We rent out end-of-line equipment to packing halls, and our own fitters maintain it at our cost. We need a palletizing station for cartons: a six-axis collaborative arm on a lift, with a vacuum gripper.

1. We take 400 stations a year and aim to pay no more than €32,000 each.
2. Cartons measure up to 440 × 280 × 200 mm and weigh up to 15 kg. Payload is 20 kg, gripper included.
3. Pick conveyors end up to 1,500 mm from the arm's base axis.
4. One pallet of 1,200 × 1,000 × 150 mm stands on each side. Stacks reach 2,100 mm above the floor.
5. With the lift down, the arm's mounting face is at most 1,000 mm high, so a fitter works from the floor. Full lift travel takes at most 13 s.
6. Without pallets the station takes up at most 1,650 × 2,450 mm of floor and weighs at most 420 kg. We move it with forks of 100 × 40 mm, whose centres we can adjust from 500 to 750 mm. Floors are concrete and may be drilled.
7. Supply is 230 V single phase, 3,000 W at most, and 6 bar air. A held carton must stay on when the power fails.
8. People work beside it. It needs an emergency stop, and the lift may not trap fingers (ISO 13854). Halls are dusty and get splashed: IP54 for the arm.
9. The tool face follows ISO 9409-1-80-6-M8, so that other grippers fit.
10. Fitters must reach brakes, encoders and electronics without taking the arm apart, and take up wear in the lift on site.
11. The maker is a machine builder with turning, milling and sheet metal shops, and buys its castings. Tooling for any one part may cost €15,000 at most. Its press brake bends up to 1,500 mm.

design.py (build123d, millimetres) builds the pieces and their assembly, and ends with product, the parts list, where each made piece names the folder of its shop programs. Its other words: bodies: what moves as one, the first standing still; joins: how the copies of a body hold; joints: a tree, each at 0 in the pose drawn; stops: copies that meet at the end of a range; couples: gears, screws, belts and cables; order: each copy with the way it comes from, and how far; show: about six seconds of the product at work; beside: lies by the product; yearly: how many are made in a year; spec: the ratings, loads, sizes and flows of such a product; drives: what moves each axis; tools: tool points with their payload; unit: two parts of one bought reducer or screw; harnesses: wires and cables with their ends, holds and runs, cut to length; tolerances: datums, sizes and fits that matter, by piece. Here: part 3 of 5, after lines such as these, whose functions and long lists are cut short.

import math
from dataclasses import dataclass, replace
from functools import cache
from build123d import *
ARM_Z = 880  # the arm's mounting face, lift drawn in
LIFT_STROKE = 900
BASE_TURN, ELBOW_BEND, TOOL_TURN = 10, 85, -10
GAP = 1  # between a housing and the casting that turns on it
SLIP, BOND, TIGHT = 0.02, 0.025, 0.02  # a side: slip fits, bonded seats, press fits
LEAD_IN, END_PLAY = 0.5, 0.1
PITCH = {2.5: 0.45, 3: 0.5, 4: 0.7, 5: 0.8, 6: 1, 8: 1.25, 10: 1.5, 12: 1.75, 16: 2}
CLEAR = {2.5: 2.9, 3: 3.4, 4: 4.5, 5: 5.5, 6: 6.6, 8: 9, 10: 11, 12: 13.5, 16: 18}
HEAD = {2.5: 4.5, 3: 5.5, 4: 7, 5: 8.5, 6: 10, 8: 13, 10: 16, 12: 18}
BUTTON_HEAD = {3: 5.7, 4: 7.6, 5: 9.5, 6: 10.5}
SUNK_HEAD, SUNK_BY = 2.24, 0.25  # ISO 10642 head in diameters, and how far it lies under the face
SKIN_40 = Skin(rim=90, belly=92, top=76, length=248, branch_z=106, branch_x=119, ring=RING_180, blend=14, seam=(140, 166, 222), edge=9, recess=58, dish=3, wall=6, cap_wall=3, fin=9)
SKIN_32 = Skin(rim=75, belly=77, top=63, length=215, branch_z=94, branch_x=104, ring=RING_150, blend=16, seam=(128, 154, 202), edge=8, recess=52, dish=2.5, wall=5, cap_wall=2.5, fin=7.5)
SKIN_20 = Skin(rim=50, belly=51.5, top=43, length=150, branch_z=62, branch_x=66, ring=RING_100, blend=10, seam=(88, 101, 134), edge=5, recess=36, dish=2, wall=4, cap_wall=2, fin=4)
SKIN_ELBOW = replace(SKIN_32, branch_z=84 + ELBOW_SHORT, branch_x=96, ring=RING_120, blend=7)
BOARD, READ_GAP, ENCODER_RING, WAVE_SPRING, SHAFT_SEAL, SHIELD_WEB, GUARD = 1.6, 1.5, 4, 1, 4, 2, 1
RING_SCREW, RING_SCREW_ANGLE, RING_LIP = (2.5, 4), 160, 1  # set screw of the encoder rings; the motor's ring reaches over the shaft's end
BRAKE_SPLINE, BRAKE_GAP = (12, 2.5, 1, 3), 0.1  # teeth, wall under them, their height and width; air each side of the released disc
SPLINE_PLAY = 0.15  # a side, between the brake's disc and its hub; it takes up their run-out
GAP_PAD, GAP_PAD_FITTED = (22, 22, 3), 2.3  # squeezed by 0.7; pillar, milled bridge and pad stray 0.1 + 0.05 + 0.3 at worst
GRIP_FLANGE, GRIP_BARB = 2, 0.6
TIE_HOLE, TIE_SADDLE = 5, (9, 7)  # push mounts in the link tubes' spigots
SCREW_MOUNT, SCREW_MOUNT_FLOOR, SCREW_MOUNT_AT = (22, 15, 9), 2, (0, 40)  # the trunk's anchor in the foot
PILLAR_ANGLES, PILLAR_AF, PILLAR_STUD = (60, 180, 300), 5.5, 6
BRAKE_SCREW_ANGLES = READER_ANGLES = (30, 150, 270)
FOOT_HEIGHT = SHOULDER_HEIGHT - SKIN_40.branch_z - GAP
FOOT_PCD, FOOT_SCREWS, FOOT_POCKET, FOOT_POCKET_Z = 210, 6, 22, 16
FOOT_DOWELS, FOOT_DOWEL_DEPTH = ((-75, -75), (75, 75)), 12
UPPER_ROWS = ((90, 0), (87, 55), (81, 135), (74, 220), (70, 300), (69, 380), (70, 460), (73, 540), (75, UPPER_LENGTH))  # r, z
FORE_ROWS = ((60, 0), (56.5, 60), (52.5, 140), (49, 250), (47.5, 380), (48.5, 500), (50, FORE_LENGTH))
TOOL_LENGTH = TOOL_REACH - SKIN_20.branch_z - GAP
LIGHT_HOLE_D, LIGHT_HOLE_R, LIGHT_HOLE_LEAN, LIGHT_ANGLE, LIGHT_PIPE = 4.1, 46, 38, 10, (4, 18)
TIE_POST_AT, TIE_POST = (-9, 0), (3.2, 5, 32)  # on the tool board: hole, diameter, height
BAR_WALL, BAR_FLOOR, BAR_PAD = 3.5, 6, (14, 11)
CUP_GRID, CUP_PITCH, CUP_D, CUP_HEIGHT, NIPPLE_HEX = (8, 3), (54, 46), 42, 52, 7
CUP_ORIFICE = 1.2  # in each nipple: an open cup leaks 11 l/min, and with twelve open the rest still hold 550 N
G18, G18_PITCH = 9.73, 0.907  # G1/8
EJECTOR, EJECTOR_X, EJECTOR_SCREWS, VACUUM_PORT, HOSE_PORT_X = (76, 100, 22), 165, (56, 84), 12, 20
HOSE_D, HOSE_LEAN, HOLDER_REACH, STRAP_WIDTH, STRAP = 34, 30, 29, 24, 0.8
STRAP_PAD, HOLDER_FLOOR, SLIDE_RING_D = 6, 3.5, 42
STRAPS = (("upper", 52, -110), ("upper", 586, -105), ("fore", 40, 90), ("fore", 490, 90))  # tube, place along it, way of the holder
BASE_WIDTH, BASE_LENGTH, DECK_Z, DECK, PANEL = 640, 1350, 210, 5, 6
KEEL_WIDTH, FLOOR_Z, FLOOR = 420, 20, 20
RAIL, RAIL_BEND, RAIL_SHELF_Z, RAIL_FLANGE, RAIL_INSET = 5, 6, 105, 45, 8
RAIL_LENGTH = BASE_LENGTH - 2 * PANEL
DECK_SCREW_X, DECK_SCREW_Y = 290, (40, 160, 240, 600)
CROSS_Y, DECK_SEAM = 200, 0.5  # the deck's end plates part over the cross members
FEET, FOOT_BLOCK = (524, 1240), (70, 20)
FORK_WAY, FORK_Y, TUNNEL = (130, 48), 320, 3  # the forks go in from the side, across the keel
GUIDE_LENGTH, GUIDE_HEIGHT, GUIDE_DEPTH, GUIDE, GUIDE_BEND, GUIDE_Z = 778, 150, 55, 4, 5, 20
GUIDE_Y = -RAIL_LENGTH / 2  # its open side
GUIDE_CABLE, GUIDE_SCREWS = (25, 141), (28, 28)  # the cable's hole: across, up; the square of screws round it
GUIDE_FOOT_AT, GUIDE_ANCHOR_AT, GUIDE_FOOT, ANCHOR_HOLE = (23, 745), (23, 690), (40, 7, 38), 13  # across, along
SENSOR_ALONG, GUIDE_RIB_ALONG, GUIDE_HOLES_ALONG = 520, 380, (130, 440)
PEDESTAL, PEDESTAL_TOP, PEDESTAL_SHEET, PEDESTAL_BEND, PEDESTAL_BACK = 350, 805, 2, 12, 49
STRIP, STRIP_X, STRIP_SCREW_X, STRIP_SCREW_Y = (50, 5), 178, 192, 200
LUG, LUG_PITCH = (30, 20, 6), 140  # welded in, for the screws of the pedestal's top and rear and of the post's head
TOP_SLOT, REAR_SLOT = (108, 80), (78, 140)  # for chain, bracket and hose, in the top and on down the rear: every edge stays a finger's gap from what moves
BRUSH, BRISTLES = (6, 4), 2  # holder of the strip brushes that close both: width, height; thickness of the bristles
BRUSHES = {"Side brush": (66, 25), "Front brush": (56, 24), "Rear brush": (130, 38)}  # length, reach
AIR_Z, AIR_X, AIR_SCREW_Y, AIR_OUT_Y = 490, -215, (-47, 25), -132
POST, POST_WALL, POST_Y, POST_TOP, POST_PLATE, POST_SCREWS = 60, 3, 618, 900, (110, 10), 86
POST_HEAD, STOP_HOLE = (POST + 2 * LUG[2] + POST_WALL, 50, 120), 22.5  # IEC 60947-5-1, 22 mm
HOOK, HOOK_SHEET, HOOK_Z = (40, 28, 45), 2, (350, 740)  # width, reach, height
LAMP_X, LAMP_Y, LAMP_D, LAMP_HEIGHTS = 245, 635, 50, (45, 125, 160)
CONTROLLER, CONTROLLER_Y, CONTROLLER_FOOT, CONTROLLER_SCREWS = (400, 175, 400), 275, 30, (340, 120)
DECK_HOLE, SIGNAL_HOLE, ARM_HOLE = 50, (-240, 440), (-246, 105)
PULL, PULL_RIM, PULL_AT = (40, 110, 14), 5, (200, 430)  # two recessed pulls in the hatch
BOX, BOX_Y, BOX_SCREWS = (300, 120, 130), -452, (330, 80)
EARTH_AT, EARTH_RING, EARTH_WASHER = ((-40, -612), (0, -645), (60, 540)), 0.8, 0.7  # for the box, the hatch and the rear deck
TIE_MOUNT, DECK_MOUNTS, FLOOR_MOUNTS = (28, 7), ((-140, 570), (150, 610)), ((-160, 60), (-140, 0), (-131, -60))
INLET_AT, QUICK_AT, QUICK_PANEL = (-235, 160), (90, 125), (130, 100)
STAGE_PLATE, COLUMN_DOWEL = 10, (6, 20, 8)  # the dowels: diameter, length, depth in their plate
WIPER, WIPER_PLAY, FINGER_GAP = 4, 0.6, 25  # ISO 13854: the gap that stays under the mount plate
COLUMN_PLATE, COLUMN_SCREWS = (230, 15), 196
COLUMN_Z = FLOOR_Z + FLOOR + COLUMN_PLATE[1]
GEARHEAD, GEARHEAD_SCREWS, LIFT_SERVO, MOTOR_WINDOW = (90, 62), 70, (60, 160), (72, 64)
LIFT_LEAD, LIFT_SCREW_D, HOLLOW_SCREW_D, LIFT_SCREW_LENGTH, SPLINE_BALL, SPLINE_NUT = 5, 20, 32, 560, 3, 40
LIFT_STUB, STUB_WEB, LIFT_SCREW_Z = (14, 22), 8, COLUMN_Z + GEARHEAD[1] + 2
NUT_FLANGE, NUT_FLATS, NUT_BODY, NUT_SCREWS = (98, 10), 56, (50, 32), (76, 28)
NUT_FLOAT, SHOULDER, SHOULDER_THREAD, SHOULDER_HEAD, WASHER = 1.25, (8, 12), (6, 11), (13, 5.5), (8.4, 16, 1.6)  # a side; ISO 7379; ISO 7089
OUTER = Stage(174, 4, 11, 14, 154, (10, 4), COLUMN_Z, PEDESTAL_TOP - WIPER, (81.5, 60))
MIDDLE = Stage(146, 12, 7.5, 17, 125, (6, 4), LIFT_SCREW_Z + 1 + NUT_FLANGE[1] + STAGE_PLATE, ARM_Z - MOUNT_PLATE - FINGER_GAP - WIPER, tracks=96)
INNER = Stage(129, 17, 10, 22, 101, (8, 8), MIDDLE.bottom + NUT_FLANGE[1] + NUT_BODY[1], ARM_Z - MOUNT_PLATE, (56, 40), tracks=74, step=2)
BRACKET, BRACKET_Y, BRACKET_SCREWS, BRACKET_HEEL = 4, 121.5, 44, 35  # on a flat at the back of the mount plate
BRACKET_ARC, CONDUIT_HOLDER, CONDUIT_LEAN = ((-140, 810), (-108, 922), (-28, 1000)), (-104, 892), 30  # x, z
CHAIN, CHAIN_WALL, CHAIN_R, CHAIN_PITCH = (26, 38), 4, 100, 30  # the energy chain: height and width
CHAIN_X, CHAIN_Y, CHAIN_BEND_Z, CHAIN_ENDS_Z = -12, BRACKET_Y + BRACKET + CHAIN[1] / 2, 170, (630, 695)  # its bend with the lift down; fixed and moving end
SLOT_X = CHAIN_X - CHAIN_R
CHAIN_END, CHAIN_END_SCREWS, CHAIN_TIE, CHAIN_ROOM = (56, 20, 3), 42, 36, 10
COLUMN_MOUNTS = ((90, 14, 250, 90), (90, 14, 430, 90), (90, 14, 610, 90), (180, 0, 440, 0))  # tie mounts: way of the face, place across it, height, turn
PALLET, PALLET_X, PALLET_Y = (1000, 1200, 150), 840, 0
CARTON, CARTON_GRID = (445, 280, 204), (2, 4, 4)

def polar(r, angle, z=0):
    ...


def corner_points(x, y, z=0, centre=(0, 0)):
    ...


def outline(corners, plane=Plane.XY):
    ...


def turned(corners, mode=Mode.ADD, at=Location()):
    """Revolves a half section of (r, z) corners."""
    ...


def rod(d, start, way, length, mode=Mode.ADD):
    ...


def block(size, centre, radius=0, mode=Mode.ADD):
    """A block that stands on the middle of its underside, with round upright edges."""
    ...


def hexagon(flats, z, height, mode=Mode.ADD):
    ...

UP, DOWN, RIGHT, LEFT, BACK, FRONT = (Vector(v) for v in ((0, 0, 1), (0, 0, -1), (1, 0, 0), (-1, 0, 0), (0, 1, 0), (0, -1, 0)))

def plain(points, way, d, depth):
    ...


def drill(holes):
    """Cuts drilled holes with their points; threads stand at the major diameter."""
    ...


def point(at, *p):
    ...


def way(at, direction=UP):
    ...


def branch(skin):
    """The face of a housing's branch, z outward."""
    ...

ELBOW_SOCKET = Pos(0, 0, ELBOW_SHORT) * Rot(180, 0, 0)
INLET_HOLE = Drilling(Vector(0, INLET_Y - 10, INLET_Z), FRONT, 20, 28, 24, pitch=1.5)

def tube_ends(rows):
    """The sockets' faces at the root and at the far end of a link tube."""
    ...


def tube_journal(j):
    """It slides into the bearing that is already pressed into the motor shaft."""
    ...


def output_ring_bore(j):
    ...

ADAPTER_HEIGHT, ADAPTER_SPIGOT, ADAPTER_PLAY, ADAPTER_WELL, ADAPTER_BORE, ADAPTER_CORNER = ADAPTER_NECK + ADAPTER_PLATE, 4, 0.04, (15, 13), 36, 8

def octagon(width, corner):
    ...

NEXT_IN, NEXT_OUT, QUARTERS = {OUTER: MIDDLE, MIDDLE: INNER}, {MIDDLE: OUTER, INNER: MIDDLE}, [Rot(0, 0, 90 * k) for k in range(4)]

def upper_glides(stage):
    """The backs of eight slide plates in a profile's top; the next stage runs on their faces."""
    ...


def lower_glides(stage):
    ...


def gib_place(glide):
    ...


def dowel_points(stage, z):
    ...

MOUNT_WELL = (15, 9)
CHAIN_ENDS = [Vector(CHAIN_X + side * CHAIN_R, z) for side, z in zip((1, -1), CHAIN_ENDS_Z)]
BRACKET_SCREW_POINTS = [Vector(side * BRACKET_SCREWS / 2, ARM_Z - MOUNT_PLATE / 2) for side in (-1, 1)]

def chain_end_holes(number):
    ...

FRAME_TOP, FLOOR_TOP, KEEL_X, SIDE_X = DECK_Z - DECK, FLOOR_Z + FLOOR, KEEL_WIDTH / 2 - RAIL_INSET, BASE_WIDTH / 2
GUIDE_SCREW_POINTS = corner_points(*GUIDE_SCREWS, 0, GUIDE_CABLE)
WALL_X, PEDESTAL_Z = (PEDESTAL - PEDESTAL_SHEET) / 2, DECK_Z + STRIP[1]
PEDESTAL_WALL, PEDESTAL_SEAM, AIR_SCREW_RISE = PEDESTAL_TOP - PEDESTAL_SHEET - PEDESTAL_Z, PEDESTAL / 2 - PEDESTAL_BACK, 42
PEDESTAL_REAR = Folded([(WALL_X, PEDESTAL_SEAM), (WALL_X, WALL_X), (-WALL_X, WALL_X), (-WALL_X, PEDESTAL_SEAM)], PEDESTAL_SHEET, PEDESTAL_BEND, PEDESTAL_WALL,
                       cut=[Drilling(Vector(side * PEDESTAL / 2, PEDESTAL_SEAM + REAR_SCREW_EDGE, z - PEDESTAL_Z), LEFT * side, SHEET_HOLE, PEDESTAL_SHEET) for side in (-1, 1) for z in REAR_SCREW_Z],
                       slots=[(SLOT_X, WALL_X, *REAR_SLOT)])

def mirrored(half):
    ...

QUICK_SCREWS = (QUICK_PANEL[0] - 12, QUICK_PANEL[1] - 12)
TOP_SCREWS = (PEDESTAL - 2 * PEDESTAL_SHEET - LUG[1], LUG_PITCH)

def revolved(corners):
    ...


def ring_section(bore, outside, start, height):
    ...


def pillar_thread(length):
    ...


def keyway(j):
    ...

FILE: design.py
def make_wave_spring(j):  # drawn flat; its waves stand 3 mm free and preload both bearings
    return revolved(ring_section(j.bearing[1] - 6, j.bearing[1] - 1, 0, WAVE_SPRING))


def lip_seal(bore, outside, width):
    r, lip = outside / 2, bore / 2
    return revolved([(lip + 1, 0), (r, 0, 0.3), (r, width, 0.3), (r - 1.2, width), (r - 1.2, 1), (lip + 1.8, 1), (lip + 1, width - 0.5), (lip, width - 0.5), (lip, width - 1)])


def make_shaft_seal(j):
    return lip_seal(*j.bearing[:2], SHAFT_SEAL)


def make_tube_seal(j):
    return lip_seal(tube_journal(j), j.tube_bearing[1], j.tube_seal)


def make_output_seal(j):
    return lip_seal(j.seal_d, j.gear_d + 0.2, j.gear_z[0] - 1)


def brake_disc_section(j, play):
    hub, rim, start = j.hub[0] / 2 + sum(BRAKE_SPLINE[1:3]) + 5 * play, j.brake[2] / 2 - j.brake[3] - 1 + 5 * play, j.back_z + 3
    return [(hub, start - play), (rim, start - play), (rim, start + 2.5 + play), (hub, start + 2.5 + play)]


def make_brake(j):
    """Magnet body, armature and end plate, drawn released; the end plate also clamps the fixed bearing's outer ring."""
    outside, height, pcd, d, _ = j.brake
    room = brake_disc_section(j, BRAKE_GAP)
    with BuildPart() as brake:
        turned([(room[0][0], j.back_z), *room, (room[0][0], j.back_z + height), (outside / 2, j.back_z + height), (outside / 2, j.back_z)])
        drill(plain([polar(pcd / 2, a, j.back_z) for a in BRAKE_SCREW_ANGLES], UP, CLEAR[d], height))
    return brake.part


def brake_spline(j, play=0):
    teeth, wall, height, width = BRAKE_SPLINE
    with BuildSketch(Plane.XY.offset(j.back_z + LEAD_IN)) as spline:
        Circle(j.hub[0] / 2 + wall + play)
        with PolarLocations(j.hub[0] / 2 + wall, teeth):
            Rectangle(2 * (height + play), width + 2 * play)
    return spline.sketch


def make_brake_hub(j):
    with BuildPart() as hub:
        rod(j.bearing[0] + 3, (0, 0, j.back_z), UP, j.hub[1])
        extrude(brake_spline(j), j.hub[1] - LEAD_IN)
        rod(j.hub[0], (0, 0, j.back_z), UP, j.hub[1], Mode.SUBTRACT)
        keyway(j)
    return hub.part


def make_brake_disc(j):
    """It slides on the hub's spline, and so finds the middle of its gap."""
    _, low, high, _ = brake_disc_section(j, 0)
    with BuildPart() as disc:
        turned([(0, low[1]), low, high, (0, high[1])])
        extrude(brake_spline(j, SPLINE_PLAY), j.hub[1], mode=Mode.SUBTRACT)
    return disc.part


def encoder_ring(bore, outside, lip=()):
    top = lip[0][1] if lip else ENCODER_RING
    with BuildPart() as ring:
        turned([(bore / 2, 0, 0.25), (outside / 2, 0), (outside / 2, top), *lip, (bore / 2, ENCODER_RING)])
        rod(RING_SCREW[0], (0, 0, ENCODER_RING / 2), polar(1, RING_SCREW_ANGLE), outside, Mode.SUBTRACT)
    return ring.part


def make_motor_encoder_ring(j):
    """Its lip lies on the shaft's end and keeps the tube's bearing in."""
    r = j.tube_bearing[1] / 2 - 1
    return encoder_ring(j.hub[0], j.encoder[0], [(r, ENCODER_RING + RING_LIP), (r, ENCODER_RING)])


def make_output_encoder_ring(j):
    return encoder_ring(output_ring_bore(j), j.encoder[0])


def make_gap_pad():
    with BuildPart() as pad:
        block(GAP_PAD, (0, 0, 0))
    return pad.part


def make_trunk_grip(hole, bore):  # its slit is left out
    """Lines the board's hole and grips the trunk; its flats keep the twist from the plug."""
    with BuildPart() as grip:
        turned([(0, -GRIP_FLANGE), (hole / 2 - 1, -GRIP_FLANGE), (hole / 2 + GRIP_BARB, 0), (0, 0)])
        extrude(flatted(hole), BOARD)
        rod(hole + 2 * GRIP_FLANGE, (0, 0, BOARD), UP, GRIP_FLANGE)
        rod(bore, (0, 0, -GRIP_FLANGE), UP, BOARD + 2 * GRIP_FLANGE, Mode.SUBTRACT)
    return grip.part

def make_push_mount():
    """A fir-tree stem, drawn as it sits in its hole, and a saddle for a cable tie."""
    size, height = TIE_SADDLE
    with BuildPart() as mount:
        rod(TIE_HOLE + 0.1, (0, 0, 1), DOWN, height)
        block((size, size, height - 0.3), (0, 0, 0.3), 1)
        block((5, size, 2), (0, 0, height - 4), mode=Mode.SUBTRACT)
    return mount.part


def make_screw_mount():
    _, width, height = SCREW_MOUNT
    with BuildPart() as mount:
        block(SCREW_MOUNT, (0, 0, 0), 3)
        block((8, width, 2), (0, 0, height - 4), mode=Mode.SUBTRACT)
        rod(BUTTON_HEAD[4] + 1, (0, 0, SCREW_MOUNT_FLOOR), UP, height, Mode.SUBTRACT)
        rod(CLEAR[4], (0, 0, 0), UP, height, Mode.SUBTRACT)
    return mount.part


def make_tie_post():  # the slit of its barb is left out
    hole, d, height = TIE_POST
    return revolved([(0, -3), (1, -3), (hole / 2 + 0.3, 0), (hole / 2, 0), (hole / 2, BOARD), (d / 2, BOARD), (d / 2, BOARD + height, 1), (0, BOARD + height)])


def make_cable_guard(j):
    bore, rim = j.tube[1] / 2, output_ring_bore(j) / 2 - 0.1
    return revolved([(bore - 0.7, -4), (bore + 0.05, -4), (bore + 0.05, 0), (rim, 0), (rim, GUARD), (bore - 0.7, GUARD, 0.6)])


def panel_part(thread, length, flats, nose):
    """A socket, lamp or button that screws into a wall at z = 0."""
    with BuildPart() as piece:
        turned([(0, -length), (thread / 2, -length), (thread / 2, 0), *nose])
        hexagon(flats, 0, 2)
    return piece.part


def make_tool_socket():
    return panel_part(12, 10, 14, [(5, 0), (5, 5), (3.6, 5), (3.6, 2.5), (0, 2.5)])


def make_guide_button():
    return revolved([(0, -10), (6, -10), (6, 0), (8, 0), (8, 1.5, 0.5), (5.5, 1.5), (5.5, 2.5, 0.5), (0, 2.5)])


def make_light_pipe():
    return revolved(ring_section(0, LIGHT_PIPE[0], 0, LIGHT_PIPE[1]))


def make_power_socket():
    return panel_part(20, 14, 25, [(11.5, 0), (11.5, 14), (9.5, 14), (9.5, 4), (0, 4)])


PLUG_REACH, PLUG_DROP = 32, 36


def make_arm_plug():
    with BuildPart() as plug:
        turned([(11.5, 3), (14, 3), (14, PLUG_REACH + 14, 3), (0, PLUG_REACH + 14), (0, 14), (11.5, 14)])
        rod(24, (0, 0, PLUG_REACH), RIGHT, PLUG_DROP)
    return plug.part


def make_suction_cup():
    """Two and a half folds, on a G1/8 nipple with a flow restrictor."""
    r, fold = CUP_D / 2, CUP_HEIGHT / 6.5
    folds = [(r if k % 2 else 0.55 * r, -NIPPLE_HEX - fold * (k + 1.5)) for k in range(6)]
    with BuildPart() as cup:
        hexagon(14, 0, -NIPPLE_HEX)
        turned([(0, BAR_FLOOR), (G18 / 2, BAR_FLOOR), (G18 / 2, -NIPPLE_HEX), (0.5 * r, -NIPPLE_HEX), *folds, *((x - 2.5, z) for x, z in folds[::-1]), (0, folds[0][1])])
        rod(4, (0, 0, BAR_FLOOR - 1), DOWN, CUP_HEIGHT, Mode.SUBTRACT)
        rod(CUP_ORIFICE, (0, 0, BAR_FLOOR), DOWN, 1, Mode.SUBTRACT)
    return cup.part


HOSE_PORT = Pos(HOSE_PORT_X, 0, EJECTOR[2] + 8) * Rot(0, HOSE_LEAN, 0)


def make_ejector():
    with BuildPart() as ejector:
        block(EJECTOR, (0, 0, 0), 4)
        rod(16, HOSE_PORT.position, way(HOSE_PORT, DOWN), 16)
        rod(5, HOSE_PORT.position, way(HOSE_PORT, DOWN), EJECTOR[2], Mode.SUBTRACT)
        rod(8, (HOSE_PORT_X + 4, 0, EJECTOR[2] / 2), LEFT, EJECTOR[0], Mode.SUBTRACT)
        rod(VACUUM_PORT, (0, 0, 0), UP, EJECTOR[2] / 2, Mode.SUBTRACT)
        turned(ring_section(15.5, 21, 0, 1.55), Mode.SUBTRACT)
        drill(plain(corner_points(*EJECTOR_SCREWS), UP, CLEAR[6], EJECTOR[2]))
    return ejector.part


def make_ejector_seal():
    with BuildPart() as seal:
        Torus(9, 1)
    return seal.part


def tube_radius(rows, z):
    curve = Edge.make_spline([Vector(p) for p in rows])
    return curve.find_intersection_points(Axis((0, z, 0), RIGHT))[0].X


def strap_radii(number):
    tube, z, _ = STRAPS[number]
    return [tube_radius(UPPER_ROWS if tube == "upper" else FORE_ROWS, z + side * STRAP_WIDTH / 2) + 0.02 for side in (-1, 1)]


def strap_pad(number):
    return round(max(strap_radii(number)) + STRAP_PAD)


def make_hose_strap(number):
    """A stainless strap with a pad for the holder at +x and its T-bolt opposite."""
    (low, high), half, pad = strap_radii(number), STRAP_WIDTH / 2, strap_pad(number)
    with BuildPart() as strap:
        turned([(0, -half), (low + STRAP, -half), (high + STRAP, half), (0, half)])
        block((2 * STRAP_PAD, 24, STRAP_WIDTH), (pad - STRAP_PAD, 0, -half))
        rod(4, (pad, 0, 0), LEFT, 2 * STRAP_PAD, Mode.SUBTRACT)
        for y in (-14, 14):
            rod(12, (3 - pad, y, -half), UP, STRAP_WIDTH)
        rod(6, (1 - pad, -28, 0), BACK, 62)
        turned([(0, -half), (low, -half), (high, half), (0, half)], Mode.SUBTRACT)
    return strap.part


def make_hose_holder(bore):
    with BuildPart() as holder:
        with BuildSketch():
            Rectangle(HOLDER_REACH, 24, align=(Align.MAX, Align.CENTER))
            Circle(bore / 2 + 6)
            Circle(bore / 2, mode=Mode.SUBTRACT)
        extrude(amount=STRAP_WIDTH / 2, both=True)
        rod(CLEAR[4], (0, 0, 0), LEFT, HOLDER_REACH, Mode.SUBTRACT)
        rod(HEAD[4] + 1, (HOLDER_FLOOR - HOLDER_REACH, 0, 0), RIGHT, HOLDER_REACH + HOSE_D, Mode.SUBTRACT)
    return holder.part


def make_grommet(hole, sheet):
    r, barb = hole / 2, 1 if hole < 25 else 2
    return revolved([(r - 3, -2, 1), (r + barb, -2), (r + barb, 0), (r, 0), (r, sheet), (r + 4, sheet), (r + 4, sheet + 2, 1), (r - 3, sheet + 2, 1)])


def make_hatch_pull():  # the slits that let its barbs spring are left out
    width, length, depth = PULL
    with BuildPart() as pull:
        block(PULL, (0, 0, DECK - depth), 6)
        block((width + 2 * PULL_RIM, length + 2 * PULL_RIM, 1.5), (0, 0, DECK), 6 + PULL_RIM)
        extrude(outline(mirrored([(width / 2, -5), (width / 2 + 0.6, 0)]), Plane.XZ), length / 4, both=True)
        block((width - 3, length - 3, depth), (0, 0, DECK + 1.5 - depth), 4.5, Mode.SUBTRACT)
    return pull.part


def make_brush(length, reach):  # its bristles are drawn as one blade
    """Stuck under a sheet at z = 0, along its edge at x = 0."""
    width, height = BRUSH
    with BuildPart() as brush:
        block((width, length, height), (-width / 2, 0, -height))
        block((reach, length, BRISTLES), (reach / 2, 0, -(height + BRISTLES) / 2))
    return brush.part


def chain_band(height):
    """The chain's side view, with its bend about the origin."""
    with BuildSketch() as band:
        with BuildLine():
            bend = CenterArc((0, 0), CHAIN_R, 180, 180)
            for foot, z in zip((bend @ 1, bend @ 0), CHAIN_ENDS_Z):
                Line(foot, foot + (0, z - CHAIN_BEND_Z))
        trace(line_width=height)
    return band.sketch


def make_energy_chain():  # one piece, as it hangs with the lift down; its links' pivots are left out
    height, width = CHAIN
    gaps = [Pos(side * CHAIN_R, y) for side, z in zip((1, -1), CHAIN_ENDS_Z) for y in range(CHAIN_PITCH // 2, z - CHAIN_BEND_Z - CHAIN_PITCH // 2, CHAIN_PITCH)]
    with BuildPart() as chain:
        extrude(chain_band(height), width / 2, both=True)
        extrude(chain_band(height - 2 * CHAIN_WALL), width / 2 - CHAIN_WALL, both=True, mode=Mode.SUBTRACT)
        with BuildSketch(), Locations(*gaps, *(Rot(0, 0, angle) * Pos(CHAIN_R, 0) for angle in range(189, 360, 18))):
            Rectangle(2 * height, CHAIN_PITCH / 2)
        extrude(amount=width / 2 - CHAIN_WALL, both=True, mode=Mode.SUBTRACT)
    return chain.part


def make_chain_end():
    """The end link lies on its side at z = 0, with two lugs, and a tongue for the strain relief."""
    (height, width), (across, length, lug) = CHAIN, CHAIN_END
    with BuildPart() as link:
        block((across, length, lug), (0, length / 2, 0), 3)
        block((height, length, width), (0, length / 2, 0))
        block((height - 2 * CHAIN_WALL, length, width - 2 * CHAIN_WALL), (0, length / 2, CHAIN_WALL), mode=Mode.SUBTRACT)
        block((12, CHAIN_TIE, CHAIN_WALL), (0, (length + CHAIN_TIE) / 2, CHAIN_WALL))
        drill(plain([(side * CHAIN_END_SCREWS / 2, length / 2, 0) for side in (-1, 1)], UP, CLEAR[5], lug))
    return link.part


FOOT_LUG = 70  # its anchor hole lies 30 mm outside the end panel, where a drill reaches it from above


def make_levelling_foot():
    with BuildPart() as foot:
        with BuildSketch(), Locations((0, FOOT_LUG / 2)):
            SlotCenterToCenter(FOOT_LUG, 76, rotation=90)
        extrude(amount=4)
        turned([(0, 4), (30, 4), (12, 16), (8, 16), (8, RAIL_SHELF_Z + 20), (0, RAIL_SHELF_Z + 20)])
        hexagon(20, 16, 10)
        rod(13, (0, FOOT_LUG + 15, 0), UP, 4, Mode.SUBTRACT)
    return foot.part


def make_guide_foot():
    d, dish, height = GUIDE_FOOT
    return revolved([(0, 0), (d / 2, 0), (d / 2, 2), (8, dish), (5, dish), (5, height, 1), (0, height)])


NUTS = {6: (10, 5.2), 10: (16, 8.4), 16: (24, 14.8), 22: (27, 5)}  # across flats, height


def make_nut(d):
    with BuildPart() as nut:
        hexagon(NUTS[d][0], 0, NUTS[d][1])
        rod(d, (0, 0, 0), UP, NUTS[d][1], Mode.SUBTRACT)
    return nut.part


EARTH_STUD, EARTH_FLANGE = 12, (13, 1.5)


def make_earth_stud():
    d, height = EARTH_FLANGE
    return revolved([(0, 0), (d / 2, 0), (d / 2, height), (3, height), (3, EARTH_STUD, 0.6), (0, EARTH_STUD)])


def output_shaft_section(low, play):
    return [(0, low), (12.5 + play, low), (12.5 + play, -33), (18 + play, -33), (18 + play, play - 25), (12.5 + play, play - 25), (12.5 + play, 0), (0, 0)]


def make_lift_motor():
    """A bevel gearhead with the screw's thrust bearing; the braked servo motor lies in front of it, and unbolts and draws out through the column's window."""
    (across, height), (frame, length) = GEARHEAD, LIFT_SERVO
    with BuildPart() as motor:
        block((across, across, height), (0, 0, 0), 6)
        extrude(outline(octagon(frame, 6), Plane((0, -across / 2, height / 2), RIGHT, FRONT)), length, dir=FRONT)
        turned(output_shaft_section(COLUMN_Z - LIFT_SCREW_Z, 0.05), Mode.SUBTRACT, Pos(0, 0, LIFT_SCREW_Z - COLUMN_Z))
        drill(plain(corner_points(GEARHEAD_SCREWS, GEARHEAD_SCREWS), UP, 6, 14))
    return motor.part


def flatted(d, play=0):
    """A shaft's section with two flats, which carry its torque."""
    with BuildSketch() as section:
        Circle(d / 2 + play)
        Rectangle(0.85 * d + 2 * play, 2 * d, mode=Mode.INTERSECT)
    return section.sketch


def make_lift_motor_shaft():
    web = DOWN * (LIFT_STUB[1] + STUB_WEB)
    with BuildPart() as shaft:
        turned(output_shaft_section(-GEARHEAD[1], 0))
        extrude(flatted(LIFT_STUB[0], SLIP), -LIFT_STUB[1] - 1, mode=Mode.SUBTRACT)
        rod(CLEAR[6], web, UP, STUB_WEB, Mode.SUBTRACT)
        rod(HEAD[6] + 1, web, DOWN, GEARHEAD[1], Mode.SUBTRACT)
    return shaft.part


def splined(play=0):
    """The lift screw's section: three ball-spline grooves cross its thread."""
    with BuildSketch() as section:
        Circle(LIFT_SCREW_D / 2 + play)
        with PolarLocations(LIFT_SCREW_D / 2 + SPLINE_BALL / 6, 3):
            Circle(SPLINE_BALL / 2 - play, mode=Mode.SUBTRACT)
    return section.sketch


def make_lift_screw():
    with BuildPart() as spindle:
        extrude(splined(), LIFT_SCREW_LENGTH)
        extrude(flatted(LIFT_STUB[0]), -LIFT_STUB[1])
        chamfer(spindle.edges().group_by(Axis.Z)[0], LEAD_IN)
        drill(plain([DOWN * LIFT_STUB[1]], UP, 6, 16))
    return spindle.part


THRUST_Z = NUT_BODY[1] - 12


def make_hollow_screw():
    """Its lower collar runs in the thrust bearing; the upper nut meets the upper one at the end of the stroke."""
    r, stop = HOLLOW_SCREW_D / 2, INNER.bottom - MIDDLE.bottom + NUT_BODY[1] - THRUST_Z + LIFT_STROKE / 2
    with BuildPart() as spindle:
        turned([(0, 0), (r + 3, 0), (r + 3, 6), (r, 6), (r, stop), (r + 5, stop), (r + 5, stop + 10, 1), (0, stop + 10)])
        extrude(splined(0.05), SPLINE_NUT, mode=Mode.SUBTRACT)
        rod(LIFT_SCREW_D + 1, UP * SPLINE_NUT, UP, stop, Mode.SUBTRACT)
    return spindle.part


def lift_nut(bore):
    with BuildPart() as nut:
        turned([(NUT_FLANGE[0] / 2, -NUT_FLANGE[1]), (NUT_FLANGE[0] / 2, 0), (NUT_BODY[0] / 2, 0), (NUT_BODY[0] / 2, NUT_BODY[1], 1), *bore])
        Box(2 * NUT_FLANGE[0], NUT_FLATS, 4 * NUT_BODY[1], mode=Mode.INTERSECT)
        drill(plain(corner_points(*NUT_SCREWS), DOWN, SHOULDER_THREAD[0], NUT_FLANGE[1]))
    return nut.part


def make_lower_nut():
    """It also holds the hollow screw's thrust bearing."""
    r, hollow = LIFT_SCREW_D / 2 + 0.05, HOLLOW_SCREW_D / 2 + 0.05
    return lift_nut([(hollow, NUT_BODY[1]), (hollow, THRUST_Z + 6.05), (hollow + 3, THRUST_Z + 6.05), (hollow + 3, THRUST_Z), (r, THRUST_Z), (r, -NUT_FLANGE[1])])


def make_upper_nut():
    r = HOLLOW_SCREW_D / 2 + 0.05
    return lift_nut([(r, NUT_BODY[1]), (r, -NUT_FLANGE[1])])


COLLAR = 4
MOUTHS = {"M12": (15, 15), "M17": (21, 21), "M23": (28, 28), "C13": (25, 17), "RJ45": (14, 13)}


def port(plug, at, out):
    return plug, Vector(at), out


BOX_PORTS = {"mains": port("M23 3", (-BOX[0] / 2, -25, 105), LEFT), "panel": port("M12 8", (QUICK_AT[0], -BOX[1] / 2, 70), FRONT),
             "left sensor": port("M12 4", (-BOX[0] / 2, 35, 90), LEFT), "right sensor": port("M12 4", (BOX[0] / 2, 35, 90), RIGHT),
             "supply": port("C13", (-128, BOX[1] / 2, 74), BACK), "signals": port("M12 8", (-125, BOX[1] / 2, 108), BACK), "bus": port("RJ45", (-96, BOX[1] / 2, 76), BACK),
             "lift motor": port("M17 7", (100, BOX[1] / 2, 80), BACK), "lift encoder": port("M12 8", (130, BOX[1] / 2, 80), BACK)}
CONTROLLER_PORTS = {name: port(plug, (-CONTROLLER[0] / 2, y, CONTROLLER_FOOT + z), LEFT) for name, plug, y, z in (
    ("arm", "M23 12", -45, 50), ("supply", "C13", 50, 50), ("signals", "M12 8", 50, 110), ("bus", "RJ45", 50, 160))}


def add_ports(ports):
    for plug, at, out in ports.values():
        width, height = MOUTHS[plug.split()[0]]
        with BuildSketch(Plane(at, x_dir=UP.cross(out), z_dir=out)) as collar:
            for grow, mode in ((4, Mode.ADD), (0.6, Mode.SUBTRACT)):
                Circle((width + grow) / 2, mode=mode) if width == height else Rectangle(width + grow, height + grow, mode=mode)
        extrude(collar.sketch, COLLAR)


def make_tie_mount():
    size, height = TIE_MOUNT
    with BuildPart() as mount:
        block((size, size, 2), (0, 0, 0), 3)
        block((size / 2, 8, height), (0, 0, 0))
        block((6, 8, 3), (0, 0, 2), mode=Mode.SUBTRACT)
    return mount.part


def make_electrical_box():
    with BuildPart() as box:
        block((BOX_SCREWS[0] + 24, BOX[1], 2), (0, 0, 0), 4)
        block(BOX, (0, 0, 0), 4)
        add_ports(BOX_PORTS)
        drill(plain(corner_points(*BOX_SCREWS), UP, CLEAR[6], 2))
    return box.part


def make_quick_panel():
    with BuildPart() as panel:
        block((*QUICK_PANEL, 3), (0, 0, 0), 4)
        block((QUICK_PANEL[0] - 30, QUICK_PANEL[1] - 30, -24), (0, 0, 0), 4)
        with BuildSketch(), GridLocations(54, 26, 2, 3):
            Circle(8)
            Circle(5, mode=Mode.SUBTRACT)
        extrude(amount=14)
        drill(plain(corner_points(*QUICK_SCREWS), UP, CLEAR[5], 3))
    return panel.part


CONTROLLER_FACE = Plane((-CONTROLLER[0] / 2, 0, CONTROLLER_FOOT), x_dir=FRONT, z_dir=LEFT)
CONTROLS_X, CONTROLS_Z = (-48, 8, 52), 358  # main switch, capped socket for the pendant, power button
DATA_PORTS_X, DATA_PORTS = 14, ((278, 12), (296, 12), (314, 12), (328, 6), (338, 6))  # three network and two USB sockets: height on the face, height of the mouth
CONTROLLER_EDGE, CONTROLLER_SEAM, CONTROLLER_VENT = 14, 4, (-70, 130)


def make_controller():
    length, width, height = CONTROLLER
    top = CONTROLLER_FOOT + height
    with BuildPart() as controller:
        block(CONTROLLER, (0, 0, CONTROLLER_FOOT))
        fillet(controller.edges().filter_by(Axis.Y), CONTROLLER_EDGE)
        with BuildSketch(*(Plane.XZ.offset(side * width / 2) for side in (-1, 1))), Locations((0, CONTROLLER_FOOT + height / 2)):  # the seams of its side covers
            for inset, mode in ((CONTROLLER_SEAM, Mode.ADD), (CONTROLLER_SEAM + 1, Mode.SUBTRACT)):
                RectangleRounded(length - 2 * inset, height - 2 * inset, CONTROLLER_EDGE - inset, mode=mode)
        extrude(amount=1, both=True, mode=Mode.SUBTRACT)
        for p in corner_points(*CONTROLLER_SCREWS):
            rod(30, p, UP, CONTROLLER_FOOT)
        drill(plain(corner_points(*CONTROLLER_SCREWS), UP, 6, 14))
        add_ports(CONTROLLER_PORTS)
        rod(16, CONTROLLER_FACE.from_local_coords((CONTROLS_X[2], CONTROLS_Z)), LEFT, 3)
        block((190, 22, 24), (0, 0, top), 5)
        block((140, 22, 15), (0, 0, top), mode=Mode.SUBTRACT)
        with BuildSketch(Plane.XZ.offset(-width / 2)), Locations(CONTROLLER_VENT):
            RectangleRounded(124, 124, 5)
            with GridLocations(0, 10, 1, 11):
                Rectangle(110, 5, mode=Mode.SUBTRACT)
        extrude(amount=-5)
        with BuildSketch(CONTROLLER_FACE):
            for z, mouth in DATA_PORTS:
                with Locations((DATA_PORTS_X, z)):
                    Rectangle(14, mouth)
        extrude(amount=-12, mode=Mode.SUBTRACT)
    return controller.part


def make_controller_terminals():
    with BuildPart() as strip:
        with BuildSketch(CONTROLLER_FACE), Locations((30, 220)):
            Rectangle(60, 190)
        extrude(amount=2)
        with BuildSketch(CONTROLLER_FACE), Locations((30, 220)), GridLocations(32, 46, 2, 4):
            Rectangle(20, 40)
        extrude(amount=12)
        with BuildSketch(CONTROLLER_FACE), Locations((DATA_PORTS_X, DATA_PORTS[1][0])):
            Rectangle(32, 60)
        extrude(amount=12, mode=Mode.SUBTRACT)
    return strip.part


def make_controller_switch():
    with BuildPart() as switch:
        rod(40, (0, 0, 0), UP, 8)
        block((9, 36, 14), (0, 0, 8), 3)
    return switch.part


def make_controller_socket():
    return revolved([(0, 0), (13, 0), (13, 10, 2), (0, 10)])


AIR_VALVE_Y, AIR_FILTER_Y, AIR_REGULATOR_Y, AIR_SEPARATOR_Y, AIR_STANDOFF = 120, 60, -11, -85, -AIR_X - PEDESTAL / 2


def make_air_unit():
    """Shut-off valve, filter, regulator with gauge and mist separator on two wall brackets; the outlet reaches into the pedestal."""
    with BuildPart() as unit:
        rod(24, (0, AIR_VALVE_Y + 36, 0), FRONT, AIR_VALVE_Y + 48 - AIR_OUT_Y)
        for y in (AIR_VALVE_Y, AIR_FILTER_Y, AIR_REGULATOR_Y, AIR_SEPARATOR_Y):
            block((52, 52, 50), (0, y, -25), 8)
        for y in (AIR_FILTER_Y, AIR_SEPARATOR_Y):
            turned([(0, -25), (23, -25), (22, -118, 9), (6, -118), (6, -136), (0, -136)], at=Pos(0, y))
        rod(42, (-26, AIR_REGULATOR_Y, 0), LEFT, 22)
        rod(16, (0, AIR_OUT_Y, 0), RIGHT, AIR_STANDOFF + 8)
        for y in AIR_SCREW_Y:
            block((AIR_STANDOFF + 22, 12, 56), (AIR_STANDOFF / 2 - 11, y, -28))
            block((6, 18, 2 * AIR_SCREW_RISE + 20), (AIR_STANDOFF - 3, y, -AIR_SCREW_RISE - 10))
        drill(plain([(AIR_STANDOFF, y, AIR_SCREW_RISE) for y in AIR_SCREW_Y], LEFT, CLEAR[6], 6))
    return unit.part


def make_air_knob():
    return revolved([(0, 0), (14, 0), (14, 14), (20, 14), (19, 56, 3), (0, 56)])


SENSOR_BODY, SENSOR_NUT, SENSOR_NOSE = (34, 22, 34), (24, 4), GUIDE - 0.5


def make_pallet_sensor():
    """Its jam nut sets the lens just under the face that the pallet meets."""
    with BuildPart() as sensor:
        block(SENSOR_BODY, (0, 0, SENSOR_NUT[1]), 3)
        hexagon(SENSOR_NUT[0], 0, SENSOR_NUT[1])
        rod(18, (0, 0, 0), DOWN, SENSOR_NOSE)
    return sensor.part


def make_lamp():
    r, (low, high, top) = LAMP_D / 2, LAMP_HEIGHTS
    return revolved([(0, -14), (10, -14), (10, 0), (r - 6, 0), (r - 6, low - 14), (r, low - 8), (r, low), (r - 3, low), (r - 3, high), (r, high), (r, top, 3), (0, top)])


def make_lamp_lens():
    return revolved(ring_section(LAMP_D - 6, LAMP_D, LAMP_HEIGHTS[0], LAMP_HEIGHTS[1] - LAMP_HEIGHTS[0]))


def make_stop_switch():
    return revolved([(0, -36), (10, -36), (10, -10), (11, -10), (11, 0), (28, 0), (28, 4), (16, 14), (0, 14)])


def make_stop_button():
    return revolved([(0, 14), (10, 14), (10, 20), (20, 22), (20, 34, 4), (0, 34)])


def make_pallet():
    width, length, height = PALLET
    with BuildPart() as pallet:
        with BuildSketch(Plane.XY.offset(height)):
            RectangleRounded(width, length, 30)
            with GridLocations(width / 2 - 30, length / 2 - 30, 2, 2), GridLocations(100, 100, 4, 5):
                Rectangle(74, 74, mode=Mode.SUBTRACT)
        extrude(amount=-45)
        with BuildSketch(), GridLocations(width / 2 - 80, length / 2 - 80, 3, 3):
            RectangleRounded(140, 140, 20)
        extrude(amount=height - 45)
    return pallet.part


def make_carton():
    with BuildPart() as carton:
        block((CARTON[0] - 4, CARTON[1] - 4, CARTON[2]), (0, 0, 0))
        chamfer(carton.edges(), 3)
    return carton.part


# ================================================================ where everything stands, and the order in which it goes on
def on_branch(skin, face):
    """Where a housing stands whose branch has this face."""
    return face * branch(skin).inverse()


FOOT_AT = Pos(0, 0, ARM_Z)
J1 = FOOT_AT * Rot(0, 0, BASE_TURN) * Pos(0, 0, FOOT_HEIGHT + GAP)
J2 = J1 * branch(SKIN_40) * Pos(0, 0, GAP) * Rot(0, 0, 180)
UPPER_AT = J2 * branch(SKIN_40)
J3 = on_branch(SKIN_32, UPPER_AT * tube_ends(UPPER_ROWS)[1])
ELBOW_AT = J3 * Pos(0, 0, -GAP) * Rot(0, 0, ELBOW_BEND - 180) * ELBOW_SOCKET.inverse()
FORE_AT = ELBOW_AT * branch(SKIN_ELBOW)
J4 = on_branch(SKIN_20, FORE_AT * tube_ends(FORE_ROWS)[1])
J5 = on_branch(SKIN_20, J4 * Pos(0, 0, -GAP) * Rot(0, 0, 90 + ELBOW_BEND))
J6 = on_branch(SKIN_20, J5 * Pos(0, 0, -GAP) * Rot(0, 0, -90))
TOOL_AT = J6 * Pos(0, 0, -GAP) * Rot(0, 0, TOOL_TURN - 90)
ADAPTER_AT = TOOL_AT * Pos(0, 0, -TOOL_LENGTH)
BAR_AT = ADAPTER_AT * Pos(0, 0, -ADAPTER_HEIGHT)
DECK_AT, FRONT_PANEL_AT = Pos(0, 0, FRAME_TOP), Pos(0, -RAIL_LENGTH / 2, 0) * Rot(90, 0, 0)
CONTROLLER_AT, BOX_AT, AIR_AT = Pos(0, CONTROLLER_Y, DECK_Z), Pos(0, BOX_Y, FLOOR_TOP), Pos(AIR_X, 0, AIR_Z)
ARM_SOCKET_AT = FOOT_AT * Plane(INLET_HOLE.at, x_dir=LEFT, z_dir=BACK).location
BRACKET_AT = Pos(0, BRACKET_Y + BRACKET, 0) * Plane.XZ.location
CHAIN_END_PLACES = [BRACKET_AT * Pos(p) * Rot(0, 180, 0) for p in CHAIN_ENDS]
CONDUIT_AT = Pos(point(BRACKET_AT, *CONDUIT_HOLDER, -HOLDER_REACH)) * Rot(0, CONDUIT_LEAN, 0) * QUARTERS[1]
COLUMN_MOUNT_PLACES = [Rot(0, 0, face) * Pos(OUTER.width / 2, across, z) * Plane.YZ.location * Rot(0, 0, turn) for face, across, z, turn in COLUMN_MOUNTS]
FOOT_MOUNT_AT = FOOT_AT * Pos(SCREW_MOUNT_AT) * QUARTERS[1]
REAR_SCREWS = [Plane(h.at + UP * PEDESTAL_Z, BACK, -h.way).location for h in PEDESTAL_REAR.cut]
HALF_TURN, FLIP, HERE = Rot(0, 0, 180), Rot(180, 0, 0), Location()

places, bodies, joins, standard = {}, {"frame": []}, [], {}
earth_screws, holder_screws, column_mounts, deck_mounts = [], [], [], []
SCREW_STANDARD = {"Cap": "ISO4762", "Sunk": "ISO10642", "Button": "ISO7380", "Set": "ISO4026"}
# Screws of the lift, the joints, the sockets and the gripper go in with medium thread locker.


def xyz(v):
    return [round(c, 4) + 0 for c in v]


def copy(piece, body, at):
    """Notes one more copy of a piece on a body, and gives its name."""
    places.setdefault(piece, []).append(at)
    name = f"{piece}-{len(places[piece])}"
    bodies.setdefault(body, []).append(name)
    return name


def thread(male, d, start, end, pitch=0):
    return {"male": male, "d": d, "pitch": pitch or PITCH[d], "from": xyz(start), "to": xyz(end)}


class Steps(list):
    """Steps of assembly; places and ways are given in one frame."""

    def __init__(self, body, at=HERE, travel=300):
        super().__init__()
        self.body, self.at, self.travel = body, at, travel

    def bring(self, names, side, travel=0):
        self.append({"put": names, "from": xyz(way(self.at, side)), "travel": travel or self.travel} if self and side else {"put": names})

    def put(self, piece, at=HERE, side=UP, body="", travel=0, **held):
        name = copy(piece, body or self.body, self.at * at)
        self.bring([name], side, travel)
        joins.extend([name, other, how] for how, others in held.items() for other in ([others] if isinstance(others, str) else others))
        return name

    def several(self, piece, spots, side=UP, body="", travel=0, **held):
        names = [copy(piece, body or self.body, self.at * at) for at in spots]
        self.bring(names, side, travel)
        joins.extend([name, other, how] for how, other in held.items() for name in names)
        return names

    def unit(self, parts, side=UP, travel=0):
        names = [copy(piece, body or self.body, self.at * at) for piece, body, at in parts]
        self.bring(names, side, travel)
        return names

    def screws(self, kind, d, length, spots, body="", sunk=0, lock=""):
        piece, ways = f"{kind} screw M{d}x{length} {lock}".strip(), {}
        standard[piece] = {"bought": f"{SCREW_STANDARD[kind]} M{d}x{length}"}
        for at in spots:
            ways.setdefault(tuple(xyz(way(at))), []).append(at)
        return [name for side, some in ways.items() for name in self.several(piece, some, Vector(side), body, length + sunk + 2)]

    def pillars(self, length, points):
        standard[f"Pillar {length}"] = {"bought": f"hexagon spacer M3 x {length}, male-female", "material": "brass C360", "finish": "brass",
                                        "threads": [thread(True, 3, UP * 0, DOWN * PILLAR_STUD), thread(False, 3, UP * length, UP * (length - pillar_thread(length)))]}
        return self.several(f"Pillar {length}", [Pos(p) for p in points])

    def group(self, name, steps, side=UP, travel=0):
        first = not self
        self.append({"group": name, "steps": steps})
        self.bring([f"@{name}"], None if first else side, travel)


def heads(points, at=HERE):
    return [Pos(p) * at for p in points]

def build_base(order):
    frame = Steps("frame")
    floor = frame.put("Floor plate", Pos(0, 0, FLOOR_Z))
    members = frame.several("Cross member", [Pos(0, side * CROSS_Y + PANEL / 2, 0) * Rot(90, 0, 0) for side in (-1, 1)], weld=floor)
    tunnels = frame.several("Fork tunnel", [Pos(RAIL - KEEL_X, side * FORK_Y, FLOOR_TOP) * Plane.YZ.location for side in (-1, 1)], weld=floor)
    rails = []
    for hand, turn in (("right", HERE), ("left", HALF_TURN)):
        side = Steps("frame", turn)
        rails.append(side.put("Side rail", Pos(0, RAIL_LENGTH / 2, 0) * Rot(90, 0, 0), weld=[floor, *members, *tunnels]))
        side.several("Foot block", [Pos(FEET[0] / 2, end * FEET[1] / 2, RAIL_SHELF_Z - FOOT_BLOCK[1]) for end in (-1, 1)], DOWN, travel=30, weld=rails[-1])
        side.put("Guide pad", Pos(SIDE_X - RAIL, way(turn, BACK).Y * (GUIDE_Y + GUIDE_CABLE[0]), GUIDE_CABLE[1]) * Rot(0, -90, 0), LEFT, travel=60, weld=rails[-1])
        frame.group(f"{hand} rail", side, way(turn, RIGHT))
    frame.put("Front panel", FRONT_PANEL_AT, FRONT, weld=[floor, *rails])
    frame.put("Rear panel", HALF_TURN * FRONT_PANEL_AT, BACK, weld=[floor, *rails])
    for k, p in enumerate(corner_points(*FEET)):  # on site these and the guides' tips are anchored to the floor; the anchors are left out
        foot = Steps("frame", Pos(p) * (HERE if p.Y > 0 else HALF_TURN), 70)
        foot.put("Levelling foot")
        foot.put("Lock nut", Pos(0, 0, RAIL_SHELF_Z - FOOT_BLOCK[1] - NUTS[16][1]))
        frame.group(f"foot {k + 1}", foot, DOWN, 50)
    order.group("base frame", frame)
    order.several("Tie mount", [Pos(*p, FLOOR_TOP) * Rot(0, 0, 90) for p in FLOOR_MOUNTS], glue=floor)
    order.put("Electrical box", BOX_AT)
    order.screws("Cap", 6, 12, heads(corner_points(*BOX_SCREWS, FLOOR_TOP + 2, (0, BOX_Y))))
    order.several("Earth lock washer", [Pos(*p, FLOOR_TOP) for p in EARTH_AT])
    earth_screws.extend(order.screws("Cap", 6, 10, [Pos(*p, FLOOR_TOP + EARTH_WASHER + EARTH_RING) for p in EARTH_AT]))
    order.put("Mains socket", FRONT_PANEL_AT * Pos(*INLET_AT, PANEL), FRONT)
    order.put("Quick panel", FRONT_PANEL_AT * Pos(*QUICK_AT, PANEL), FRONT)
    order.screws("Button", 5, 10, [FRONT_PANEL_AT * Pos(p) for p in corner_points(*QUICK_SCREWS, PANEL + 3, QUICK_AT)])
    for hand, out in (("right", RIGHT), ("left", LEFT)):
        guide, along = Steps("frame", travel=80), guide_place(out)
        channel = guide.put("Pallet guide", along)
        root_at, end_at = (Pos(out.X * (SIDE_X + x) - PANEL / 2, GUIDE_Y, 0) * Plane.YZ.location for x in (PANEL / 2, GUIDE_LENGTH + 1.5 * PANEL))
        root = guide.put("Guide root", root_at, -out, weld=channel)
        guide.put("Guide end", end_at, out, weld=channel)
        rib = guide.put("Guide rib", along * Pos(0, 0, GUIDE_RIB_ALONG), FRONT, weld=channel)
        for at, wall in ((root_at * Pos(*GUIDE_CABLE), root), (along * Pos(GUIDE_CABLE[0], 0, GUIDE_RIB_ALONG), rib)):
            guide.put("Guide grommet", at, way(at), travel=20, snap=wall)
        tip = Pos(out.X * (SIDE_X + PANEL + GUIDE_FOOT_AT[1]), GUIDE_Y + GUIDE_FOOT_AT[0])
        foot = Steps("frame", tip, 40)
        foot.put("Guide foot")
        foot.put("Guide foot nut", Pos(0, 0, GUIDE_Z - NUTS[10][1]))
        guide.group(f"{hand} guide foot", foot, DOWN, 30)
        guide.put("Guide foot nut", tip * Pos(0, 0, GUIDE_Z + GUIDE), travel=20)
        order.group(f"{hand} guide", guide, out)
        order.screws("Cap", 8, 20, [Plane((out.X * (SIDE_X + PANEL), GUIDE_Y + p.X, p.Y), z_dir=out).location for p in GUIDE_SCREW_POINTS])
        order.put("Pallet sensor", sensor_place(out), FRONT)


def guide_place(out):
    return Plane((out.X * (SIDE_X + PANEL), GUIDE_Y, GUIDE_Z + GUIDE_HEIGHT / 2), x_dir=BACK, z_dir=out).location


def sensor_place(out):
    return guide_place(out) * Pos(GUIDE_DEPTH - GUIDE, 0, SENSOR_ALONG) * Rot(0, -90, 0)


def build_lift(order):
    """The profiles are nested and their slide plates set to them, the lower ones through the key holes; then screw and motor go in from below."""
    under = {stage: stage.bottom - STAGE_PLATE for stage in (MIDDLE, INNER)}
    nut_at = {MIDDLE: Pos(0, 0, under[MIDDLE]), INNER: Pos(0, 0, under[INNER]) * QUARTERS[1]}
    nested = None
    for name, stage, body in (("Inner", INNER, "carriage"), ("Middle", MIDDLE, "middle stage"), ("Outer", OUTER, "frame")):
        lift = Steps(body, travel=60)
        lift.put(f"{name} column")
        for at in lower_glides(stage):
            lift.put("Gib screw", gib_place(at), way(at), travel=20)
            lift.put("Slide plate", at, way(at, DOWN))
        if nested:
            lift.group(*nested, travel=700)
            for at in upper_glides(stage):
                lift.put("Slide plate", at)
                lift.put("Gib screw", gib_place(at), way(at), travel=20)
            lift.put(f"{name} wiper", Pos(0, 0, stage.top))
            lift.screws("Sunk", stage.screws[1], 12, heads(corner_points(stage.port, stage.port, stage.top + WIPER - SUNK_BY)))
        nested = f"{name.lower()} stage", lift
    spindle, foot = Steps("frame", travel=120), Steps("frame", travel=30)
    spindle.unit([("Lift screw", "lift screw", Pos(0, 0, LIFT_SCREW_Z)), ("Lower nut", "middle stage", nut_at[MIDDLE]),
                  ("Hollow screw", "hollow screw", nut_at[MIDDLE] * Pos(0, 0, THRUST_Z)), ("Upper nut", "carriage", nut_at[INNER])])
    for name, stage, body in (("Middle", MIDDLE, "middle stage"), ("Inner", INNER, "carriage")):
        spindle.put(f"{name} stage plate", nut_at[stage], way(nut_at[stage], FRONT), body)
        spindle.several("Washer M8", [nut_at[stage] * p for p in heads(corner_points(*NUT_SCREWS, STAGE_PLATE))], body=body, travel=20)
        spindle.several("Shoulder screw", [nut_at[stage] * p for p in heads(corner_points(*NUT_SCREWS, SHOULDER[1]))], body=body, travel=30)
    lift.group("telescopic screw", spindle, DOWN, 700)
    lift.screws("Cap", 8, 30, heads(corner_points(INNER.port, INNER.port, under[INNER]), FLIP), "carriage", under[INNER] - under[MIDDLE])
    lift.screws("Cap", 6, 25, heads(corner_points(MIDDLE.port, MIDDLE.port, under[MIDDLE]), FLIP), "middle stage")
    lift.unit([("Lift motor", "", Pos(0, 0, COLUMN_Z)), ("Lift motor shaft", "lift screw", Pos(0, 0, LIFT_SCREW_Z))], DOWN, 80)
    lift.screws("Cap", 6, 20, [Pos(0, 0, LIFT_SCREW_Z - LIFT_STUB[1] - STUB_WEB) * FLIP], "lift screw", GEARHEAD[1] - LIFT_STUB[1])
    foot.several("Dowel 6x20", heads(dowel_points(OUTER, COLUMN_Z - COLUMN_DOWEL[2])), press=foot.put("Column plate", Pos(0, 0, FLOOR_TOP)))
    lift.group("column plate", foot, DOWN)
    lift.screws("Sunk", 10, 40, heads(corner_points(OUTER.port, OUTER.port, FLOOR_TOP + SUNK_BY), FLIP))
    lift.screws("Sunk", 6, 25, heads(corner_points(GEARHEAD_SCREWS, GEARHEAD_SCREWS, FLOOR_TOP + SUNK_BY), FLIP))
    order.extend([{"group": "lift", "steps": lift}, {"put": ["@lift"], "path": [[0, 60, 0], [0, 0, 300]]}])  # its motor goes through the cross member
    order.screws("Cap", 10, 35, heads(corner_points(COLUMN_SCREWS, COLUMN_SCREWS, COLUMN_Z)))


def build_post(steps):
    post, lug_z = Steps("frame", Pos(0, POST_Y, 0), 80), POST_TOP - POST_HEAD[1] / 2
    sides = [turn * Pos(POST / 2, 0, lug_z) * Plane.YZ.location for turn in (HERE, HALF_TURN)]
    foot = post.put("Post plate", Pos(0, 0, DECK_Z))
    tube = post.put("Post", Pos(0, 0, DECK_Z + POST_PLATE[1]), weld=foot)
    post.several("Post lug", sides, weld=tube)
    post.several("Pendant hook", [Pos(-HOOK[0] / 2, POST / 2, z) * Plane.YZ.location for z in HOOK_Z], BACK, weld=tube)
    steps.group("post", post)
    steps.screws("Cap", 5, 16, heads(corner_points(POST_SCREWS, POST_SCREWS, DECK_Z + POST_PLATE[1], (0, POST_Y))))
    head = Steps("frame", Pos(0, POST_Y, POST_TOP), 60)
    mouth = Pos(0, POST_HEAD[2] / 2) * Rot(90, 0, 0)
    head.several("Post head end", [mouth, HALF_TURN * mouth], DOWN, weld=head.put("Post head", mouth))
    head.unit([(piece, "", Pos(0, 0, POST_WALL)) for piece in ("Stop switch", "Stop button")])
    head.put("Stop nut", Pos(0, 0, -NUTS[22][1]), DOWN)
    steps.group("post head", head, travel=60)
    steps.screws("Button", 5, 8, [Pos(0, POST_Y) * at * Pos(0, 0, LUG[2] + POST_WALL) for at in sides])


def earth_stud(steps, sheet, p):
    at = Pos(*p, FRAME_TOP) * FLIP
    steps.put("Earth stud", at, DOWN, travel=20, weld=sheet)
    steps.put("Earth lock washer", at * Pos(0, 0, EARTH_FLANGE[1]), DOWN, travel=20)
    steps.put("Earth nut", at * Pos(0, 0, EARTH_FLANGE[1] + EARTH_WASHER + EARTH_RING), DOWN, travel=20)


def screw_deck(order, rows):
    order.screws("Button", 5, 10, heads(p for y in rows for p in corner_points(2 * DECK_SCREW_X, 2 * y, DECK_Z)))


def build_pedestal(order):
    """The two plates under the pedestal, the pedestal and the post are earthed through bare seats under their screws."""
    order.put("Deck grommet", Pos(*ARM_HOLE, FRAME_TOP), travel=20, snap=order.put("Middle deck", DECK_AT, travel=700))
    order.put("Front deck", HALF_TURN * DECK_AT, travel=700)
    screw_deck(order, DECK_SCREW_Y[:2])
    column_mounts.extend(order.put("Tie mount", at, way(at), travel=20, glue="Outer column-1") for at in COLUMN_MOUNT_PLACES)
    box, lid_z = Steps("frame", travel=60), PEDESTAL_TOP - PEDESTAL_SHEET
    front = box.put("Pedestal front", Pos(0, 0, PEDESTAL_Z))
    air_screws = [Pos(-PEDESTAL / 2, y, AIR_Z + AIR_SCREW_RISE) for y in AIR_SCREW_Y]
    box.several("Clinch nut", [at * Pos(PEDESTAL_SHEET, 0) * Rot(0, 90, 0) for at in air_screws], RIGHT, press=front)
    box.put("Chain stay", BRACKET_AT, BACK, weld=front)
    box.several("Pedestal lug", heads(corner_points(*TOP_SCREWS, lid_z - LUG[2]), QUARTERS[1]), weld=front)
    box.several("Pedestal lug", [at * Pos(0, 0, -PEDESTAL_SHEET - LUG[2]) for at in REAR_SCREWS], BACK, weld=front)
    box.several("Pedestal strip", [turn * Pos(0, 0, DECK_Z) for turn in (HERE, HALF_TURN)], DOWN, weld=front)
    lid, slot_y = Steps("frame", Pos(0, 0, lid_z), 20), PEDESTAL / 2 - TOP_SLOT[1]
    top = lid.put("Pedestal top")  # with the lift raised it slides up the column; with the rear off as well, gib screws, key holes and chain lie open
    lid.put("Front brush", Pos(SLOT_X, slot_y) * QUARTERS[1], DOWN, glue=top)
    lid.several("Side brush", [Pos(SLOT_X, slot_y + BRUSHES["Side brush"][0] / 2) * turn * Pos(-TOP_SLOT[0] / 2, 0) for turn in (HERE, HALF_TURN)], DOWN, glue=top)
    box.group("pedestal top", lid)
    box.screws("Button", 5, 8, heads(corner_points(*TOP_SCREWS, PEDESTAL_TOP)))
    box.unit([("Air unit", "", AIR_AT), ("Air valve knob", "", AIR_AT * Pos(0, AIR_VALVE_Y, 25)), ("Air regulator knob", "", AIR_AT * Pos(0, AIR_REGULATOR_Y, -25) * FLIP)], LEFT)
    box.screws("Cap", 6, 12, [at * Pos(-6, 0) * Rot(0, -90, 0) for at in air_screws])
    order.group("pedestal", box, travel=700)
    order.screws("Button", 5, 10, heads(corner_points(2 * STRIP_SCREW_X, STRIP_SCREW_Y, PEDESTAL_Z)))


def fit_holder(steps, piece, at, body):
    steps.put(piece, at, way(at, RIGHT), body, 30)
    holder_screws.extend(steps.screws("Cap", 4, 8, [at * Pos(HOLDER_FLOOR - HOLDER_REACH, 0) * Rot(0, 90, 0)], body, HOLDER_REACH + HOSE_D))


def build_carriage(order):
    top = Steps("carriage", travel=30)
    mount = top.put("Mount plate", Pos(0, 0, INNER.top))
    top.several("Dowel 6x20", heads(dowel_points(INNER, INNER.top + COLUMN_DOWEL[2]), FLIP), DOWN, press=mount)
    top.several("Dowel 8x20", [Pos(x, y, ARM_Z - 10) for x, y in FOOT_DOWELS], press=mount)
    top.put("Screw mount", FOOT_MOUNT_AT)
    top.screws("Button", 4, 10, [FOOT_MOUNT_AT * Pos(0, 0, SCREW_MOUNT_FLOOR)])
    order.group("mount plate", top, travel=30)
    order.screws("Cap", 8, 35, heads(corner_points(INNER.port, INNER.port, ARM_Z - MOUNT_WELL[1])), "carriage")
    order.put("Foot", FOOT_AT, body="carriage")
    order.screws("Cap", 10, 35, heads(polar(FOOT_PCD / 2, 60 * k, ARM_Z + FOOT_POCKET_Z) for k in range(FOOT_SCREWS)), "carriage")
    order.put("Chain bracket", BRACKET_AT, body="carriage", travel=100)
    order.screws("Cap", 6, 16, [BRACKET_AT * p for p in heads(BRACKET_SCREW_POINTS, FLIP)], "carriage")
    fit_holder(order, "Hose holder", CONDUIT_AT, "carriage")
    order.put("Arm socket", ARM_SOCKET_AT, BACK, "carriage", 40)
    for number, body in enumerate(("frame", "carriage")):
        order.put("Chain end", CHAIN_END_PLACES[number], BACK, body, 60)
        order.screws("Button", 5, 8, [BRACKET_AT * Pos(h.at + DOWN * CHAIN_END[2]) * FLIP for h in chain_end_holes(number)], body)
    order.append({"put": [copy("Energy chain", "frame", Pos(CHAIN_X, CHAIN_Y, CHAIN_BEND_Z) * Plane.XZ.location)], "in_place": "threaded"})
    order.put("Arm plug", ARM_SOCKET_AT, BACK, "carriage", 40)
